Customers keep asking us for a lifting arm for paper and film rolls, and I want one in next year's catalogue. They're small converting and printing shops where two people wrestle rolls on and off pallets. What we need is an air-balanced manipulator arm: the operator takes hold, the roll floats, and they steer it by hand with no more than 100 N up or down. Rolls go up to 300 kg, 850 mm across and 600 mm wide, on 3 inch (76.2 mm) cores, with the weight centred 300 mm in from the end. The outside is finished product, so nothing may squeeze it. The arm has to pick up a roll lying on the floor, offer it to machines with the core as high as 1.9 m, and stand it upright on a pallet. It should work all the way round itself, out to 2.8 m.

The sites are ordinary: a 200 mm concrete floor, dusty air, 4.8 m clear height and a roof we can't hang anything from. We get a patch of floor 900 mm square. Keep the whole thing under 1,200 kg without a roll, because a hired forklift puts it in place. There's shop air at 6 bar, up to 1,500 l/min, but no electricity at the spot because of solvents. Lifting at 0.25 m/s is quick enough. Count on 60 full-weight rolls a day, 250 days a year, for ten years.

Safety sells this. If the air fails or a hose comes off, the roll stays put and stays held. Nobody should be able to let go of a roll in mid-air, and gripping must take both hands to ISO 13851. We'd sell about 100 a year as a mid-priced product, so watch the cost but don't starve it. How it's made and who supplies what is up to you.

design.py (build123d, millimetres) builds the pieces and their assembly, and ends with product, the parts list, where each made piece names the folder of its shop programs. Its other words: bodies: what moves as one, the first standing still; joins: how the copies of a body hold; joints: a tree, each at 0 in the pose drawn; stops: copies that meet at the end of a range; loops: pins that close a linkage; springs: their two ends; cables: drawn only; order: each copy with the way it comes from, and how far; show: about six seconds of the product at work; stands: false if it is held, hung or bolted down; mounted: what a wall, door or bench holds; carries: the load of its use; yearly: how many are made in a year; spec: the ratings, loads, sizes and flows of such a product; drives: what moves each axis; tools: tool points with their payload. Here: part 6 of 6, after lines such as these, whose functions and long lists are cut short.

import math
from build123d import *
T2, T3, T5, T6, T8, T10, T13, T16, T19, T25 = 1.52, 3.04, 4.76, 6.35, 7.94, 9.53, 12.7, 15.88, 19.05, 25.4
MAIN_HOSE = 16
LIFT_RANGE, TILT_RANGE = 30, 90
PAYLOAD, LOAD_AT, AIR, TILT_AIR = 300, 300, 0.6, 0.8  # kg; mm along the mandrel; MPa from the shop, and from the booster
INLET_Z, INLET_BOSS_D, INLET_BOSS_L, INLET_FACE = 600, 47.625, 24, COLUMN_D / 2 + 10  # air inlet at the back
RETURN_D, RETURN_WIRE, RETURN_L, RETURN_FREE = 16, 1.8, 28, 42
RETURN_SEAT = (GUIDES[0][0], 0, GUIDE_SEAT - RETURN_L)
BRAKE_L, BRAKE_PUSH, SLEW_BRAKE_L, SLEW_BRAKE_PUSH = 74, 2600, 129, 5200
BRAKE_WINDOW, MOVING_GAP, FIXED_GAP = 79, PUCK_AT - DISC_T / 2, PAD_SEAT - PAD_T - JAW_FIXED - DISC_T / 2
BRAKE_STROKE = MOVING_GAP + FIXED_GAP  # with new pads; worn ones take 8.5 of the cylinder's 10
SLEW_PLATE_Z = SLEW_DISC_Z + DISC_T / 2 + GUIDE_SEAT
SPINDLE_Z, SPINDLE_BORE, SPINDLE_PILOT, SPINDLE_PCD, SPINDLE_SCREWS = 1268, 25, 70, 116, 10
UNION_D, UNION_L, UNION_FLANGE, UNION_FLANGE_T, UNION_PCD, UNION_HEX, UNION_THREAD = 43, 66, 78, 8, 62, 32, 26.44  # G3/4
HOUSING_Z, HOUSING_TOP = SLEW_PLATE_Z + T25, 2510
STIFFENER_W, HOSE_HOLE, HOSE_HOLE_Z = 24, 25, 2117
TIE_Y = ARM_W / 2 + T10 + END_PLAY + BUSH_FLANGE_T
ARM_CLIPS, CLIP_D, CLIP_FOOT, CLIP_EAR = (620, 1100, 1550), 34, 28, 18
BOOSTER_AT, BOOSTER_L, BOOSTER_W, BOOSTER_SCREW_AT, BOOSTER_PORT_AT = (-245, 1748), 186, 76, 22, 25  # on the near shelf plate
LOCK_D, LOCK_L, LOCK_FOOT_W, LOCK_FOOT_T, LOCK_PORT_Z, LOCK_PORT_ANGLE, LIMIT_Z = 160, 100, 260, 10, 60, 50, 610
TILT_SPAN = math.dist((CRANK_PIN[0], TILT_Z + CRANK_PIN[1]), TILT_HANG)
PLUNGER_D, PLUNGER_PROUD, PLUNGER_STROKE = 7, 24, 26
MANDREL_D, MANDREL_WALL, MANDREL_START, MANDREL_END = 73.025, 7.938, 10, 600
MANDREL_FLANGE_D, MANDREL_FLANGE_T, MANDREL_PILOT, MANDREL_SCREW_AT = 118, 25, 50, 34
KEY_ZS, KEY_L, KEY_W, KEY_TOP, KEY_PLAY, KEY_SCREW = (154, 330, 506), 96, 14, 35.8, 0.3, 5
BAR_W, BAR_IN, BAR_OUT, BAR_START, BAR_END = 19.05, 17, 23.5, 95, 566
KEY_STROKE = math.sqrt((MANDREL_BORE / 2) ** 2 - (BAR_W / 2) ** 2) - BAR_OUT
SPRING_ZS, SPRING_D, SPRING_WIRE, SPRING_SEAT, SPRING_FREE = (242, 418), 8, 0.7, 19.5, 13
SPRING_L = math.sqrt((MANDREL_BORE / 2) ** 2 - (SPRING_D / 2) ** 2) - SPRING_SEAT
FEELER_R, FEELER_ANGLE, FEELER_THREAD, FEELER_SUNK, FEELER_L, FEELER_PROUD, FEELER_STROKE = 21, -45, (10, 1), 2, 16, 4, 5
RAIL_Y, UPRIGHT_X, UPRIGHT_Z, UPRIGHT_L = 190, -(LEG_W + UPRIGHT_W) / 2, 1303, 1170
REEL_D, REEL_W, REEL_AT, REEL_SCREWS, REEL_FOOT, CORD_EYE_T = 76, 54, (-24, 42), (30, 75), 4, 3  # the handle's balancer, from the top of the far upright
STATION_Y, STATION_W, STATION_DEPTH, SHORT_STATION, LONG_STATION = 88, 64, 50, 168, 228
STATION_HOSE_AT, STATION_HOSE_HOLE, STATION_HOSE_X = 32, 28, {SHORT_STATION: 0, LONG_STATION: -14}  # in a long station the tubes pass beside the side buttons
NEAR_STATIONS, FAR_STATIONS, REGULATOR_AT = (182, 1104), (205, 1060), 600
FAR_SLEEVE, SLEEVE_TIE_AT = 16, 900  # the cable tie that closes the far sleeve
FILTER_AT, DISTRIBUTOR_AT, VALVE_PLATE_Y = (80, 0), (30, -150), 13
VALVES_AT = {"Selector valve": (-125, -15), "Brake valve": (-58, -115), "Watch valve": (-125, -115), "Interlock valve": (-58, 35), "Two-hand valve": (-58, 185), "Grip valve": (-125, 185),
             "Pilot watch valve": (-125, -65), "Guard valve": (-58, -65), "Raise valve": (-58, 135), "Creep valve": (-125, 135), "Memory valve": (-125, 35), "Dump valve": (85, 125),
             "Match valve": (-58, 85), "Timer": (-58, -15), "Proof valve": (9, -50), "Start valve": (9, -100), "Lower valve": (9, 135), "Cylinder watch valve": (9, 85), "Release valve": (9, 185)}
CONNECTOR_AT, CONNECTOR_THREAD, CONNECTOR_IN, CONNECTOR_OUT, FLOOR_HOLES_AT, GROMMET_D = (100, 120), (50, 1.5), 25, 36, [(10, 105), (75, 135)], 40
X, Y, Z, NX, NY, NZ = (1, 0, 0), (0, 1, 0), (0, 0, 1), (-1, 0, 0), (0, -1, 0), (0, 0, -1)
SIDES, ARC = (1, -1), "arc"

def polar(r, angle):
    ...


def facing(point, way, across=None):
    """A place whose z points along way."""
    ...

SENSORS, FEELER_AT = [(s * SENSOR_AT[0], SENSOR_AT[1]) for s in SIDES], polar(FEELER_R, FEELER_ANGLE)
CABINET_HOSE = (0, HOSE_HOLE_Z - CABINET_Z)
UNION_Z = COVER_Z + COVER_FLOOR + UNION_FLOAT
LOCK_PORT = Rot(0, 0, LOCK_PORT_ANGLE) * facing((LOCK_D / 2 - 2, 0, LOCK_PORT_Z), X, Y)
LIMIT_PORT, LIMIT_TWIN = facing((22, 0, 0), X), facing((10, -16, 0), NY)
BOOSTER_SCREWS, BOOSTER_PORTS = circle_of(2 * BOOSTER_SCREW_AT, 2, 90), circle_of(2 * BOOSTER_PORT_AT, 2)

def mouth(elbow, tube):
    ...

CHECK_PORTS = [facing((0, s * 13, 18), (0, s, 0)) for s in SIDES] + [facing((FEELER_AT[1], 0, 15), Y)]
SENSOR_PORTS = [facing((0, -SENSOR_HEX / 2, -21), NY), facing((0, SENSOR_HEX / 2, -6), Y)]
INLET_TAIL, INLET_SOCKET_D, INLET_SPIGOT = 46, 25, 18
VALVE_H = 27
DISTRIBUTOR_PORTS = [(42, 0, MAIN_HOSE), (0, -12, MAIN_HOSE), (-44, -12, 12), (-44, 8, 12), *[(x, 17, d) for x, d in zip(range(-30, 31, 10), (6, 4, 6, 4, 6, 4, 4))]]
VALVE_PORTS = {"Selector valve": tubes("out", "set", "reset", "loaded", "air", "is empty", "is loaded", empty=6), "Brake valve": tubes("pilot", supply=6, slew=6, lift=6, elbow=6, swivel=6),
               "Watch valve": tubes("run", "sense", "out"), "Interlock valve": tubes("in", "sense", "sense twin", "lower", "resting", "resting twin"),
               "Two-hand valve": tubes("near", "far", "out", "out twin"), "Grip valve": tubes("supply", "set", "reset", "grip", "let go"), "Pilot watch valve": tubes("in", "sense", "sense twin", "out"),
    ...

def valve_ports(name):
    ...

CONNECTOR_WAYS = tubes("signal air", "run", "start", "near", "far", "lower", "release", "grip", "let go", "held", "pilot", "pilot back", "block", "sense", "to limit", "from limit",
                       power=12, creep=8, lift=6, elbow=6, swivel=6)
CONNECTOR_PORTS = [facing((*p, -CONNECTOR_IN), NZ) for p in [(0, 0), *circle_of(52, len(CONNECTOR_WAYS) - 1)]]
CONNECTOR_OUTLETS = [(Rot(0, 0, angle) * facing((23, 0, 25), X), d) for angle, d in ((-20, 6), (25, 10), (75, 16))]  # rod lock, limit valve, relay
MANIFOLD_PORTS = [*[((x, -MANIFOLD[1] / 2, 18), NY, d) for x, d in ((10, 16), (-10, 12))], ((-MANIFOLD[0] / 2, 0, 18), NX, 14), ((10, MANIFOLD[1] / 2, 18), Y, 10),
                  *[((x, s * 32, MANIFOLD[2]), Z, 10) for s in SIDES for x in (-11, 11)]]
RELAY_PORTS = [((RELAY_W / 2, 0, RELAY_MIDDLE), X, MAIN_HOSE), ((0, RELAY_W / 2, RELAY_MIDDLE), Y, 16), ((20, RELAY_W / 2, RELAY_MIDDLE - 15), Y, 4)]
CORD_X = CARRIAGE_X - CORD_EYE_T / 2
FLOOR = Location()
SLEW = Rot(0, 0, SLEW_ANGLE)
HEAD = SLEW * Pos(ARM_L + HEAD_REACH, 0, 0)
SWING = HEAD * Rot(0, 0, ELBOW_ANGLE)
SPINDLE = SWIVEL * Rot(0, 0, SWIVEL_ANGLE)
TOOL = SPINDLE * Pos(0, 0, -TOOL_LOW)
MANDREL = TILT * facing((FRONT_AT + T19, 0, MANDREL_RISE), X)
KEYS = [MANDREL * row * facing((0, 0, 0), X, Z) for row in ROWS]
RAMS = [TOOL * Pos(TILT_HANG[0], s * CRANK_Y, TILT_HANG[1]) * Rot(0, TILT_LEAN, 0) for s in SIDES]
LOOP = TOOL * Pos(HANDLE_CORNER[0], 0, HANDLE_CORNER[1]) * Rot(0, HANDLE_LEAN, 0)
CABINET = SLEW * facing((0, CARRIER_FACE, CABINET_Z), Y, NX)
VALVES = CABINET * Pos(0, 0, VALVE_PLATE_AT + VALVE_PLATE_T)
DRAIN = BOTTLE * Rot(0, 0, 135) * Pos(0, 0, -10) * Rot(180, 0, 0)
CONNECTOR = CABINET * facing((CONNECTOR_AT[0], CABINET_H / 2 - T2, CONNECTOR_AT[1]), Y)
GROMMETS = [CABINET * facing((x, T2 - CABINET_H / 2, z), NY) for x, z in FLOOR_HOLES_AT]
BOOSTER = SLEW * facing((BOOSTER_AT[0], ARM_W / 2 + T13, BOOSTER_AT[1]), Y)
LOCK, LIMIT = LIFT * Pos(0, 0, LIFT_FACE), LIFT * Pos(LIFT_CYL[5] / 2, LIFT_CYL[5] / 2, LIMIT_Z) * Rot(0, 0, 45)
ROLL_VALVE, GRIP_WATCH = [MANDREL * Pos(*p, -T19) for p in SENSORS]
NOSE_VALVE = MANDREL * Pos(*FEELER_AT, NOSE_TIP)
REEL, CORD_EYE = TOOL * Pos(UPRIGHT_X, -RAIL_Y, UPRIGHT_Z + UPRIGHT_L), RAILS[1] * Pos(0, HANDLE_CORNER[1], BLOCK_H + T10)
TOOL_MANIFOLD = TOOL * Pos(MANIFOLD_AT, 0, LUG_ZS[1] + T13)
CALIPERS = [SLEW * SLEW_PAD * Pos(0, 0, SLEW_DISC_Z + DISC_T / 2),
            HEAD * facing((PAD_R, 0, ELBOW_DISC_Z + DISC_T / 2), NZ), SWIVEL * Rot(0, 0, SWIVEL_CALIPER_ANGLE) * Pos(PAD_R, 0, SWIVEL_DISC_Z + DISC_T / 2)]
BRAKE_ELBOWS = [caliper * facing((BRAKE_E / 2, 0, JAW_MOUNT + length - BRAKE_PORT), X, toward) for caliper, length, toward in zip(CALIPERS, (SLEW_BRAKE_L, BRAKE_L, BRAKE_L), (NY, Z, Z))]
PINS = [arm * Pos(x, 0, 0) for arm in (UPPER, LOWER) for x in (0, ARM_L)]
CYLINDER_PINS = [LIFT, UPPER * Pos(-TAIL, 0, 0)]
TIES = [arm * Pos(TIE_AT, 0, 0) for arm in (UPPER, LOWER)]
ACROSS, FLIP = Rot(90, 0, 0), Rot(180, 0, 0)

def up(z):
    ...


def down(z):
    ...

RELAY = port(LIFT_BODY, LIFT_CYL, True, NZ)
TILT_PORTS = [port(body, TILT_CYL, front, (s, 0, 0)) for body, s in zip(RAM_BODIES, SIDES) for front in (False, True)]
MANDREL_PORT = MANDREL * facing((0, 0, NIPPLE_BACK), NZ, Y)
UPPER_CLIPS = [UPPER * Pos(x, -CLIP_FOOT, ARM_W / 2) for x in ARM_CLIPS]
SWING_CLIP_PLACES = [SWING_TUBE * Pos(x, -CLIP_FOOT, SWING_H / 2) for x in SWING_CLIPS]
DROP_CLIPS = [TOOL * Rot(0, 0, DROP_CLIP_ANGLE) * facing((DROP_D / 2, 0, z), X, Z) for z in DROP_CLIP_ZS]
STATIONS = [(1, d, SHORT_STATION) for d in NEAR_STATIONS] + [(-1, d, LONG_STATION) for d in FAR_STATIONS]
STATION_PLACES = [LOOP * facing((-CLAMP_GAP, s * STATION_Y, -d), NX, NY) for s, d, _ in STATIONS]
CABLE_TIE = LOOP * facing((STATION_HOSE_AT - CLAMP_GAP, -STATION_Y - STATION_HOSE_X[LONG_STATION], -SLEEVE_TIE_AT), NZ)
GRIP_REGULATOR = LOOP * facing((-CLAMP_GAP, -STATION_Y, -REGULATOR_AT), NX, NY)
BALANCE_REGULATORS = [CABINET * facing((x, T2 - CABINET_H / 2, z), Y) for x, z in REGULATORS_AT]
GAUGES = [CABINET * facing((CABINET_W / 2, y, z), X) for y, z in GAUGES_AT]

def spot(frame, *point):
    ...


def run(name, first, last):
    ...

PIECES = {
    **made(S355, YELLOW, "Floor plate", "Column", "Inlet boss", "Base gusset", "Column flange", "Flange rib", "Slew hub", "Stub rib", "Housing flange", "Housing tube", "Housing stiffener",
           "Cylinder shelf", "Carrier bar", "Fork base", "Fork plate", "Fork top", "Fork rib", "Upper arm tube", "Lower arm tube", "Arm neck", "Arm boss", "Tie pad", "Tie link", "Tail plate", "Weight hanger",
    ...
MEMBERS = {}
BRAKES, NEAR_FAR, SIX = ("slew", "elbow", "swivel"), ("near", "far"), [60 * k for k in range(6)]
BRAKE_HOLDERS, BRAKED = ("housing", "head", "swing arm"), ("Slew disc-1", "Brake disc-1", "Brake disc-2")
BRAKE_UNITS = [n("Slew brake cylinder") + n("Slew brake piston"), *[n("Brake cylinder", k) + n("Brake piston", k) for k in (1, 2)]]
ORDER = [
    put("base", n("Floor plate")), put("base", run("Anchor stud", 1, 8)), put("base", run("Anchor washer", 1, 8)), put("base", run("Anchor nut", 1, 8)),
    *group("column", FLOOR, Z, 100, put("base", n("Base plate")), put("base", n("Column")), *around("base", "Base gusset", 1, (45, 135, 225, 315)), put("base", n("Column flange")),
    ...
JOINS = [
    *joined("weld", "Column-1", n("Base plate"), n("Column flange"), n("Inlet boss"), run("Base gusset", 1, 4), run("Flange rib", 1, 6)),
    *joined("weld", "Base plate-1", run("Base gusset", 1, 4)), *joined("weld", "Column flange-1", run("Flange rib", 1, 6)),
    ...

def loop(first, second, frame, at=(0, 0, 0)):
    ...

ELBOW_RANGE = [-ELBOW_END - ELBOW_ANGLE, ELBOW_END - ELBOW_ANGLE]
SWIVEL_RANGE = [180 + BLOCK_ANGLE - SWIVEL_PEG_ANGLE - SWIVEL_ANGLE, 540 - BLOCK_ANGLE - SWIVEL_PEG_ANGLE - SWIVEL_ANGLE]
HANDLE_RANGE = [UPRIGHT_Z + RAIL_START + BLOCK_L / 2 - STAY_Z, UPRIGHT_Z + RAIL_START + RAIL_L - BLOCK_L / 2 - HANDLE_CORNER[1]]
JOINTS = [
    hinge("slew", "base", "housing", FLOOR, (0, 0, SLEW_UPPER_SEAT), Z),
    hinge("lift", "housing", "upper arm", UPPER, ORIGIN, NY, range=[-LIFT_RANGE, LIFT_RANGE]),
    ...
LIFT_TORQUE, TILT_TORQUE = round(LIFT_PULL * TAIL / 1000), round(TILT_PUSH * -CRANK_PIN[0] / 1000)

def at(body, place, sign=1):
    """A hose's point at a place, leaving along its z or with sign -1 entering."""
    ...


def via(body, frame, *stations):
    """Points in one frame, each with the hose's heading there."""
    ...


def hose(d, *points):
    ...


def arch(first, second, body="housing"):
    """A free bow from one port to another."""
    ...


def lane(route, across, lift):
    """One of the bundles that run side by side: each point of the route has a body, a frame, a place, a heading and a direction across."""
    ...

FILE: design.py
def ports_of(place, ports):
    """Each port of a valve on the plate, with its tube."""
    return [(VALVES * Pos(*place) * Pos(x, y, VALVE_H + 6), d) for x, y, d in ports]


def tube(first, second, body="housing"):
    return hose(first[1], *arch(first[0], second[0], body))


IN_CLIP = (0, CLIP_FOOT, CLIP_D / 2 + 3)
SIGNAL_LANE, POWER_LANE, ELBOW_LANE, SWIVEL_LANE = (6, -6), (-8, -7.4), (7.4, 8), (-7.5, 7.5)
UP_THE_ARM = [("housing", CONNECTOR, (0, 0, CONNECTOR_OUT - 2), Z, NY), ("housing", SLEW, (-150, 285, 2620), (0.1, 0, 1), Y), ("housing", SLEW, (57, 222, 2873), (0.6, -0.25, 0.75), Y),
              ("upper arm", SLEW, (250, 135, 3045), (0.8, -0.45, 0.35), Y), ("upper arm", SLEW, (450, 22, 3078), (1, -0.3, -0.05), Y), *[("upper arm", clip, IN_CLIP, X, Y) for clip in UPPER_CLIPS]]
ROUND_THE_ELBOW = [("upper arm", HEAD, (-350, -70, 3085), (0.6, -0.8, 0.1), (0.8, 0.6, 0)), ("head", HEAD, (-230, -250, 3100), (0.8, -0.6, 0.1), (0.6, 0.8, 0)),
                   ("swing arm", SWING, (-100, 170, 3170), (0.1, -1, 0.4), X), ("swing arm", SWING, (-30, 35, 3234), (0.85, -0.5, 0.1), Y), *[("swing arm", clip, IN_CLIP, X, Y) for clip in SWING_CLIP_PLACES]]
ROUND_THE_SWIVEL = [("swing arm", SWING, (985, 70, 3225), (0.1, 1, -0.35), NX), ("swing arm", SWING, (915, 150, 3135), (-0.7, 0.1, -0.7), (-0.4, -0.9, 0.2)), ("swing arm", SWING, (855, 165, 3000), NZ, NY),
                    ("tool", SPINDLE, (175, -185, 2885), (-0.9, 0.4, 0), (0.4, 0.9, 0)), ("tool", SPINDLE, (85, -115, 2925), (-0.55, 0.83, -0.1), (0.83, 0.55, 0)), *[("tool", clip, IN_CLIP, NX, NY) for clip in DROP_CLIPS]]
TO_THE_TOOL = UP_THE_ARM + ROUND_THE_ELBOW + ROUND_THE_SWIVEL

WAY = {name: (CONNECTOR * place, d) for (name, d), place in zip(CONNECTOR_WAYS.items(), CONNECTOR_PORTS)}
(SELECTOR, BRAKE_VALVE, WATCH, INTERLOCK, TWO_HAND, GRIP, PILOT_WATCH, GUARD, RAISE, CREEP, MEMORY, DUMP, MATCH, TIMER, PROOF, START, LOWERING, CYLINDER_WATCH,
 RELEASE) = [dict(zip(VALVE_PORTS[name], ports_of(place, valve_ports(name)))) for name, place in VALVES_AT.items()]

MAIN_IN, TO_RELAY, TO_BOTTLE, TO_BOOSTER, *PILOT_AIR, BEFORE_CHECK = ports_of(DISTRIBUTOR_AT, DISTRIBUTOR_PORTS)
FILTER_IN, FILTER_OUT = [VALVES * Pos(*FILTER_AT) * facing((s * 17.5, 0, 57), (s, 0, 0)) for s in (-1, 1)]
EMPTY, LOADED = [[(place * Pos(x, 0, 75), 6) for x in (-15, 0, 15)] for place in BALANCE_REGULATORS]
EMPTY_GAUGE, LOADED_GAUGE = [(place * down(-16), 6) for place in GAUGES]
LOCK_OUTLET, LIMIT_OUTLET, RELAY_OUTLET = [CONNECTOR * place for place, _ in CONNECTOR_OUTLETS]
RELAY_IN, RELAY_SIGNALS, RELAY_OPENER = [RELAY * facing(point, heading) for point, heading, _ in RELAY_PORTS]
BOOSTER_IN, BOOSTER_OUT = [BOOSTER * Pos(*p, BOOSTER_W + 8) for p in BOOSTER_PORTS]
SIGNALS_IN, POWER_IN, TO_HANDLE, TO_MANDREL, *TO_TILT = [TOOL_MANIFOLD * facing(point, heading) for point, heading, _ in MANIFOLD_PORTS]
BRAKE_MOUTHS = [mouth(elbow, 6) for elbow in BRAKE_ELBOWS]
STATION_TOPS, STATION_FEET = [[place * facing((STATION_HOSE_X[span], s * (span - T16 - 2) / 2, -STATION_HOSE_AT), (0, s, 0)) for place, (_, _, span) in zip(STATION_PLACES, STATIONS)] for s in SIDES]


def through_floor(start, x, y, k=0):
    return arch(start[0], GROMMETS[k] * Pos(x, y) * FLIP)


# Air is the only supply: 6 bar from the shop, 1250 l/min while the load rises at full speed. There is no electric part or board; the sensors are valves.
# Main line, 16 mm: inlet valve, rotary union, filter regulator, non-return valve, and from there the bottle, the relay, the booster and the pilot air.
# Power line, 12 mm: booster (8 bar, 470 l/min while tilting), dump valve, tool manifold. It feeds the tilt valve and every hand valve but the stop buttons and brake selectors.
# Run line, on pilot air of its own, in series: red stop buttons, brake selectors, watch valve (supply over 5 bar), pilot watch valve (the relay's pilot, read back
#   from the relay, over 1.5 bar) and guard valve (selector on empty, or roll held). It feeds the start valve, and through the memory valve the blocking valve.
#   Once it vents, springs close the rod lock and the three calipers, the cylinder is blocked, and tilt, grip and release have no air; the grip and the tilt's check valves hold.
#   After a lost roll or grip, a fitter clears it by the manual overrides in the cabinet.
# Steady: the match valve compares the cylinder with the relay's pilot; the timer reports when the cylinder has stayed within 0.1 bar of it for 2 s, with no creep.
# Start: air that comes back frees nothing. The run line only opens the blocking valve, so the relay fills the cylinder under the shut rod lock. With steady, a brake selector
#   turned to start passes the proof valve; the start valve then opens the brake valve and the dump valve, and holds itself until the run line vents.
# Held: the bladder's own air passes the grip watch valve (over 4.5 bar; 300 kg would slip at 2.7) and the roll valve, whose plunger the roll's end presses.
# Float: the selector gives the relay one of two regulators' pressures: empty (2.2 bar), or loaded, which is set and locked for the batch's roll (4.8 bar for 300 kg).
#   The relay fills and vents the cylinder's rod side. No pressure is sampled or trapped, so leaks are made up.
# Creep: raise or lower throws the memory valve, which shuts the blocking valve and sets the selector to loaded; the creep valve fills or vents the cylinder through a throttle,
#   at up to 0.1 m/s of the tool. Float comes back only with steady or resting. A heavier roll than set does not lift; a lighter one never floats, and hangs on the blocked
#   cylinder. A stop in creep is started again by turning the loaded regulator down until it matches.
# Grip and raise: a green button on each side works the two-hand block, which sets the grip valve (grip regulator, check valve, bladder). Only with held does it pass
#   the raise valve and take the roll up, from the loaded regulator. An empty mandrel stays on the empty balance.
# Lower: the black buttons of both sides in series, the lower valve (selector on loaded), the limit valve (above the lower travel stop), the cylinder watch valve (over 1 bar,
#   so a lost sense tube does nothing) and the interlock. That opens the relay's check valve and creeps down until the cylinder is 0.4 bar under empty: a support then bears the whole roll and 450 N of the tool,
#   which no dip in mid-air imitates. It then reports resting, which resets memory valve and selector. Lowering never opens the grip.
# Release: the near black button and the far blue one in series, a restrictor in the tool manifold, and the release valve (selector on empty) reset the grip valve.
#   Behind the restrictor the nose valve bleeds this line while the mandrel stands on its nose, and so does its tube if that comes off: an upright roll that is narrower than
#   the mandrel stays gripped, and is set down level.
# Tilt: the lever valves pilot the 5/3 valve on the tool manifold. A check valve in each cylinder port holds without air or tube, and its throttle sets the speed. Behind the
#   check valves' pilots, which branch off in the manifold, the reducer gives the rod sides 3 bar, so with the roll's 5.3 bar the cap sides carry 8.1 of their 10 while it tilts down.
# Tubes that run together in a sleeve are drawn as one hose. All hoses, tubes and sleeves are antistatic
CABLES = [
    hose(MAIN_HOSE, *via("base", FLOOR, ((0, INLET_FACE - INLET_TAIL, INLET_Z), NY), ((0, 0, INLET_Z + 80), Z), ((0, 0, UNION_Z - UNION_L), Z))),
    hose(MAIN_HOSE, *via("housing", SLEW, ((0, 0, SPINDLE_Z + 14), Z), ((0, 0, HOUSING_Z + 100), Z), ((0, 0, HOSE_HOLE_Z - 85), Z), ((0, 85, HOSE_HOLE_Z), Y)),
         *via("housing", CABINET, ((*CABINET_HOSE, 14), Z)), at("housing", FILTER_IN, -1)),
    hose(MAIN_HOSE, at("housing", FILTER_OUT), *via("housing", CABINET, ((158, -55, 80), (0.05, -1, 0.3)), ((122, -130, 112), (-0.85, -0.55, 0))), at("housing", MAIN_IN[0], -1)),
    hose(12, *through_floor(TO_BOTTLE, -9, 0), *via("housing", SLEW, ((-90, 180, 1745), (-0.6, -0.6, -0.5)), ((-135, 70, 1715), (-0.15, -1, 0)), ((-140, -70, 1715), (0.05, -1, 0.15)),
                                                       ((-120, -130, 1770), (0.3, -0.3, 0.9))), at("housing", DRAIN * facing((24, 0, 14), X), -1)),
    hose(MAIN_HOSE, *through_floor(TO_RELAY, 7, 0), *via("housing", SLEW, ((-110, 205, 1780), (-0.9, -0.3, 0)), ((-208, 160, 1885), (-0.05, -0.25, 1)), ((-205, 95, 2150), (0, -0.3, 1))), at("lift barrel", RELAY_IN, -1)),
    hose(12, *through_floor(TO_BOOSTER, -7, 0, 1), *via("housing", SLEW, ((-150, 262, 1750), (-1, -0.15, -0.15))), at("housing", BOOSTER_IN, -1)),
    hose(12, at("housing", BOOSTER_OUT), *via("housing", SLEW, ((-272, 225, 1752), (0.1, 1, 0.1)), ((-195, 285, 1772), (1, 0.15, 0.12))), at("housing", GROMMETS[1] * Pos(7, 0), -1),
         *via("housing", CABINET, ((60, -100, 150), Y), ((70, 50, 140), (0.15, 1, -0.25))), at("housing", DUMP["supply"][0], -1)),
    hose(6, *through_floor(BRAKE_VALVE["slew"], -2, -12), *via("housing", SLEW, ((-70, 240, 1730), (-0.6, -0.05, -0.8)), ((-155, 205, 1668), (-0.7, -0.7, -0.1))), at("slew caliper", BRAKE_MOUTHS[0], -1)),
    hose(6, at("housing", LOCK_OUTLET), *via("housing", SLEW, ((-235, 270, 2480), (-0.7, -0.15, 0.7))), *via("lift barrel", LOCK, ((*polar(150, 80), LOCK_PORT_Z + 25), (-0.6, -0.7, -0.2))),
         at("lift barrel", mouth(LOCK * LOCK_PORT, 6), -1)),
    hose(10, at("housing", LIMIT_OUTLET), at("lift barrel", LIMIT * LIMIT_PORT, -1)),  # two 4 mm tubes
    tube((LIMIT * LIMIT_TWIN, 4), (RELAY_OPENER, 4), "lift barrel"),  # opens the creep tube's check valve while lowering is pressed
    hose(16, at("housing", RELAY_OUTLET), *via("housing", SLEW, ((-160, 140, 2415), (-0.5, -0.8, 0.35))), at("lift barrel", RELAY_SIGNALS, -1)),  # one 8 mm and four 4 mm tubes
    *[tube(first, second) for first, second in (
        # Supplies and gauges
        (PILOT_AIR[0], EMPTY[0]), (PILOT_AIR[1], GRIP["supply"]), (PILOT_AIR[2], LOADED[0]), (PILOT_AIR[3], SELECTOR["air"]), (PILOT_AIR[4], BRAKE_VALVE["supply"]),
        (PILOT_AIR[5], WAY["signal air"]), (EMPTY[2], EMPTY_GAUGE), (LOADED[2], LOADED_GAUGE),
        # Run line
        (WAY["run"], WATCH["run"]), (BEFORE_CHECK, WATCH["sense"]), (WATCH["out"], PILOT_WATCH["in"]), (WAY["pilot back"], PILOT_WATCH["sense"]), (PILOT_WATCH["out"], GUARD["in"]),
        (SELECTOR["is empty"], GUARD["is empty"]), (WAY["held"], GUARD["held"]), (GUARD["out"], START["in"]), (GUARD["out twin"], MEMORY["air"]), (MEMORY["float"], WAY["block"]),
        # Steady and start
        (MEMORY["air twin"], MATCH["in"]), (INTERLOCK["sense twin"], MATCH["cylinder"]), (PILOT_WATCH["sense twin"], MATCH["pilot"]), (MATCH["out"], TIMER["in"]), (CREEP["busy twin"], TIMER["reset"]),
        (TIMER["out"], MEMORY["steady"]), (TIMER["out twin"], PROOF["steady"]), (WAY["start"], PROOF["start"]), (PROOF["out"], START["pilot"]), (START["brakes"], BRAKE_VALVE["pilot"]),
        (START["dump"], DUMP["pilot"]), (DUMP["out"], WAY["power"]), *[(BRAKE_VALVE[name], WAY[name]) for name in ("lift", "elbow", "swivel")],
        # Float and creep
        (EMPTY[1], SELECTOR["empty"]), (LOADED[1], CREEP["supply"]), (CREEP["supply twin"], SELECTOR["loaded"]), (SELECTOR["out"], WAY["pilot"]),
        (CREEP["cylinder"], WAY["creep"]), (CREEP["busy"], MEMORY["busy"]), (MEMORY["creep"], SELECTOR["set"]),
        # Grip and raise
        (WAY["near"], TWO_HAND["near"]), (WAY["far"], TWO_HAND["far"]), (TWO_HAND["out"], GRIP["set"]), (GRIP["grip"], WAY["grip"]),
        (TWO_HAND["out twin"], RAISE["in"]), (GUARD["held twin"], RAISE["held"]), (RAISE["out"], CREEP["raise"]),
        # Lower
        (WAY["lower"], LOWERING["in"]), (SELECTOR["is loaded"], LOWERING["is loaded"]), (LOWERING["out"], WAY["to limit"]), (WAY["from limit"], CYLINDER_WATCH["in"]),
        (WAY["sense"], CYLINDER_WATCH["sense"]), (CYLINDER_WATCH["sense twin"], INTERLOCK["sense"]), (CYLINDER_WATCH["out"], INTERLOCK["in"]), (INTERLOCK["lower"], CREEP["lower"]),
        (INTERLOCK["resting"], MEMORY["resting"]), (INTERLOCK["resting twin"], SELECTOR["reset"]),
        # Release
        (WAY["release"], RELEASE["in"]), (GUARD["is empty twin"], RELEASE["is empty"]), (RELEASE["out"], GRIP["reset"]), (GRIP["let go"], WAY["let go"]))],

    # Along the arms: ten 4 mm signal tubes in a 16 sleeve, the 12 mm power tube, and a 6 mm tube in a 12 sleeve for each outer brake
    hose(16, *lane(TO_THE_TOOL, *SIGNAL_LANE), *via("tool", TOOL, ((90, -80, 2180), (0.3, -0.1, -1)), ((178, -105, 1990), (0.15, -0.25, -1)), ((165, -165, 1935), (-0.4, -1, 0)),
                                                    ((120, -205, 2040), (-0.45, 0.05, 1)), ((10, -150, 2155), (-1, 0.5, 0.1))), at("tool", SIGNALS_IN, -1)),
    hose(12, *lane(TO_THE_TOOL, *POWER_LANE), *via("tool", TOOL, ((88, -55, 2180), (0.25, 0, -1)), ((150, -50, 1965), (0.1, -0.1, -1)), ((135, -105, 1900), (-0.4, -1, 0)),
                                                   ((98, -160, 2000), (-0.2, -0.1, 1)), ((0, -165, 2138), (-1, 0.25, 0.3))), at("tool", POWER_IN, -1)),
    hose(12, *lane(UP_THE_ARM, *ELBOW_LANE), *via("upper arm", HEAD, ((-395, 65, 3068), (0.1, 1, -0.25))),
         *via("head", HEAD, ((-380, 150, 2950), (0.25, 0.3, -1)), ((-280, 175, 2785), (0.7, 0, -0.7)), ((-70, 135, 2640), (1, -0.3, -0.15)), ((115, 40, 2705), (0.55, -0.35, 0.8))), at("elbow caliper", BRAKE_MOUTHS[1], -1)),
    hose(12, *lane(UP_THE_ARM + ROUND_THE_ELBOW, *SWIVEL_LANE), *via("swing arm", SWING, ((1012, -27, 3288), (0.7, -0.22, 0.65)), ((1103, -60, 3345), (1, -0.5, 0)), ((1185, -108, 3290), (0.45, -0.42, -0.8))),
         at("swivel caliper", BRAKE_MOUTHS[2], -1)),

    # To the handle, in a 14 sleeve: ten 3 mm signal tubes, and two of 4 mm for the grip regulator; eight and two of them go on to the far side
    hose(14, at("tool", TO_HANDLE), *via("tool", TOOL, ((-235, 30, 2205), (-0.85, 0.2, 0.5))),
         *via("handle", TOOL, ((-345, 55, 2250), (-1, 0.2, 0)), ((-415, 75, 2180), (0, 0.1, -1)), ((-345, 92, 2040), (0.6, 0, -0.8))), at("handle", STATION_TOPS[0] * Pos(-6.5, 0), -1)),
    hose(13, *arch(STATION_TOPS[0] * Pos(7.2, 0), STATION_TOPS[2], "handle")),
    hose(20, at("handle", STATION_FEET[0]), at("handle", STATION_TOPS[1], -1)),
    hose(FAR_SLEEVE, at("handle", STATION_FEET[2] * Pos(4, 0)), *via("handle", LOOP, ((40, -STATION_Y - 34, 15 - REGULATOR_AT), NZ), ((40, -STATION_Y - 34, -85 - REGULATOR_AT), NZ)),
         at("handle", CABLE_TIE), at("handle", STATION_TOPS[3], -1)),
    hose(6, at("handle", STATION_FEET[2] * Pos(-7.5, 4.5)), at("handle", GRIP_REGULATOR * facing((0, -30, -33), Y), -1)),
    hose(6, at("handle", GRIP_REGULATOR * facing((0, -52, -46), NZ)), *via("handle", LOOP, ((100, -STATION_Y, -REGULATOR_AT - 20), Z), ((65, 12 - STATION_Y, 25 - REGULATOR_AT), (-0.7, 0, 0.7))),
         at("handle", STATION_FEET[2] * Pos(-7.5, -4.5), -1)),
    # To the tilt cylinders: 6 mm tubes, each bonded to the 4 mm pilot tube of its check valve and drawn as one
    *[hose(10, at("tool", TO_TILT[2 * k + low]), *via("tool", TOOL, ((x, 75 * s, 2218), (0, s, 0)), ((x, 116 * s, 2170), NZ), ((x, 118 * s, z), NZ)), at(f"{NEAR_FAR[k]} tilt barrel", mouth(TILT_PORTS[2 * k + low], 8), -1))
      for k, s in enumerate(SIDES) for low, (x, z) in enumerate(((-87, 2075), (-71, 1700)))],
    # To the mandrel, in a 10 sleeve: grip, let go, held and the nose valve's, 4 mm each
    hose(10, at("tool", TO_MANDREL), *via("tool", TOOL, ((-20, 80, 2150), (1, 0, -0.2)), ((88, 15, 2090), (0.2, -0.6, -0.8)), ((78, -22, 1985), (-0.35, -0.2, -1)), ((20, -50, 1880), (-0.7, 0, -0.7)),
                                          ((-46, -30, 1780), (-0.2, 0.2, -1)), *[((x, -10, z), NZ) for x, z in ((-59, 1660), (-43, 1570), (-59, 1480))],
                                          # A slack loop on the far side, which the tilt takes up
                                          ((-48, -60, 1395), (0.2, -1, -0.2)), ((-22, -135, 1435), (0.3, -0.3, 1)), ((5, -100, 1495), (0.3, 1, 0)), ((38, -42, 1435), (0.35, 0.55, -0.75))),
         *via("tilt bracket", TOOL, ((56, 0, 1345), NZ)), at("tilt bracket", mouth(MANDREL_PORT, 8), -1)),
    # The bladder's held air goes to the grip watch valve in a steel pipe, screwed at both ends
    {**tube((MANDREL_PORT * CHECK_PORTS[1], 4), (GRIP_WATCH * SENSOR_PORTS[0], 4), "tilt bracket"), "finish": "stainless steel"},
    *[tube((first, 4), (second, 4), "tilt bracket") for first, second in ((GRIP_WATCH * SENSOR_PORTS[1], ROLL_VALVE * SENSOR_PORTS[1]),
                                                                          (ROLL_VALVE * SENSOR_PORTS[0], MANDREL_PORT * CHECK_PORTS[0]))],
    hose(4, at("tilt bracket", NOSE_VALVE * down(-FEELER_SUNK - FEELER_L)), *via("tilt bracket", MANDREL, *[((*FEELER_AT, z), NZ) for z in (BAR_END, KEY_ZS[1], BAR_START, MANDREL_START, -T19)]),
         at("tilt bracket", MANDREL_PORT * CHECK_PORTS[2], -1)),
    # The spring reel's cord carries the handle's weight, so that it stays when its clamp is opened
    {"d": 2, "finish": "stainless steel", "through": [*via("tool", REEL, ((CORD_X - UPRIGHT_X, 0, REEL_AT[1] - 30), NZ)), *via("handle", CORD_EYE, ((0, 22, CORD_EYE_T / 2), NY))]},
]

product = {
    "name": "Pneumatic balancing manipulator, 300 kg, with tilting roll mandrel",
    "yearly": 100,
    "pieces": PIECES,
    "bodies": MEMBERS,
    "joins": JOINS,
    "joints": JOINTS,
    "loops": [loop("lower arm", "head", PINS[3]), *[loop(f"{name} tie", "lower arm", TIES[1], (0, s * (TIE_Y + T16 / 2), 0)) for name, s in zip(NEAR_FAR, SIDES)],
              loop("lift rod", "upper arm", CYLINDER_PINS[1]), *[loop(f"{name} tilt rod", "tilt bracket", ram, (0, 0, TILT_SPAN)) for name, ram in zip(NEAR_FAR, RAMS)]],
    "stops": [{"joint": "lift", "at": LIFT_RANGE, "between": ["Travel buffer-1", "Cap plate-1"]}, {"joint": "lift", "at": -LIFT_RANGE, "between": ["Travel buffer-3", "Cap plate-1"]},
              *[{"joint": "elbow", "at": end, "between": ["Swing tube-1", "Stop buffer-1"]} for end in ELBOW_RANGE],
              *[{"joint": "swivel", "at": end, "between": ["Stop peg-1", "Stop block-1"]} for end in SWIVEL_RANGE],
              *[{"joint": "handle height", "at": end, "between": [f"Rail block-{k + 1}", f"Rail buffer-{k + 3}"]} for k, end in enumerate(HANDLE_RANGE)],
              *[{"joint": f"key {k}", "at": KEY_STROKE, "between": [f"Key bar-{k}", "Mandrel tube-1"]} for k in (1, 2, 3, 4)],
              *[{"joint": f"{name} float", "at": 0, "between": [f"Caliper body-{k + 1}", f"Guide washer-{2 * k + 1}"]} for k, name in enumerate(BRAKES)],
              *[{"joint": f"{name} float", "at": FIXED_GAP, "between": [f"Brake pad-{k + 1}", braked]} for k, (name, braked) in enumerate(zip(BRAKES, BRAKED))],
              *[{"joint": f"{name} brake", "at": BRAKE_STROKE, "between": [f"Brake pad-{k + 4}", braked]} for k, (name, braked) in enumerate(zip(BRAKES, BRAKED))]],
    "springs": [*[{"copy": f"Key spring-{2 * k + i + 1}", "from": [f"key bar {k + 1}", spot(key, z, 0, SPRING_SEAT)], "to": ["tilt bracket", spot(key, z, 0, SPRING_SEAT + SPRING_L)]}
                  for k, key in enumerate(KEYS) for i, z in enumerate(SPRING_ZS)],
                *[{"copy": f"Caliper spring-{k + 1}", "from": [f"{name} caliper", spot(place, *RETURN_SEAT)], "to": [holder, spot(place * up(RETURN_L), *RETURN_SEAT)]}
                  for k, (name, holder, place) in enumerate(zip(BRAKES, BRAKE_HOLDERS, CALIPERS))]],
    # The lift cylinder balances, and the hand moves the arm; its brake is the rod lock, 30 kN against the 22.4 kN of arm and roll.
    # The tilt needs 1300 Nm with the roll level, two thirds of what it has at the booster's 8 bar
    "drives": [{"joint": "lift", "by": ["Lift cylinder-1", "Lift piston-1"], "rated": LIFT_TORQUE, "peak": LIFT_TORQUE, "speed": 10, "brake": True},
               {"joint": "tilt", "by": ["Tilt cylinder-1", "Tilt piston-1"], "rated": TILT_TORQUE, "peak": TILT_TORQUE, "speed": 20},  # the two cylinders push together, and are rated as one
               *[{"joint": f"{name} brake", "by": unit, "rated": push, "peak": push, "speed": 20} for name, unit, push in zip(BRAKES, BRAKE_UNITS, (SLEW_BRAKE_PUSH, BRAKE_PUSH, BRAKE_PUSH))]],
    "tools": [{"on": "Mandrel tube-1", "at": spot(MANDREL, 0, 0, MANDREL_FLANGE_T + LOAD_AT), "payload_kg": PAYLOAD}],
    "carries": [{"on": ["Mandrel tube-1"], "newtons": round(9.81 * PAYLOAD)}],
    "cables": CABLES,
    "order": ORDER,
    "show": [{"move": {"lift": -23, "handle height": 300, "elbow": -45, "swivel": 40, "slew": -15}, "seconds": 1.5},
             {"move": {"roll feeler": PLUNGER_PROUD, **{f"key {k}": KEY_STROKE for k in (1, 2, 3, 4)}}, "seconds": 0.5},
             {"move": {"lift": 18, "handle height": -200}, "seconds": 1.3},
             {"move": {"slew": 60, "elbow": -70, "swivel": -40}, "seconds": 1.5},
             {"move": {"tilt": TILT_RANGE}, "seconds": 1.2},
             {"move": {"lift": -7, "handle height": 0}, "seconds": 1},
             {"move": {**{f"key {k}": 0 for k in (1, 2, 3, 4)}, **{f"{name} float": FIXED_GAP for name in BRAKES}}, "seconds": 0.3},
             {"move": {f"{name} brake": BRAKE_STROKE for name in BRAKES}, "seconds": 0.2}],
    "stands": False,
    "mounted": ["Floor plate-1", *run("Anchor stud", 1, 8)],
    "spec": {"grams": 860000,
             "flows": [{"of": "air", "bar": 10 * AIR, "in": [0, 0, UNION_Z - UNION_L + 3], "out": [0, 0, SLEW_PLATE_Z], "bore": 10},
                       {"of": "air", "bar": 10 * AIR, "in": spot(mouth(MANDREL_PORT, 8), 0, 0, -3), "out": spot(MANDREL, 0, 0, KEY_ZS[1]), "bore": 3}]},
}
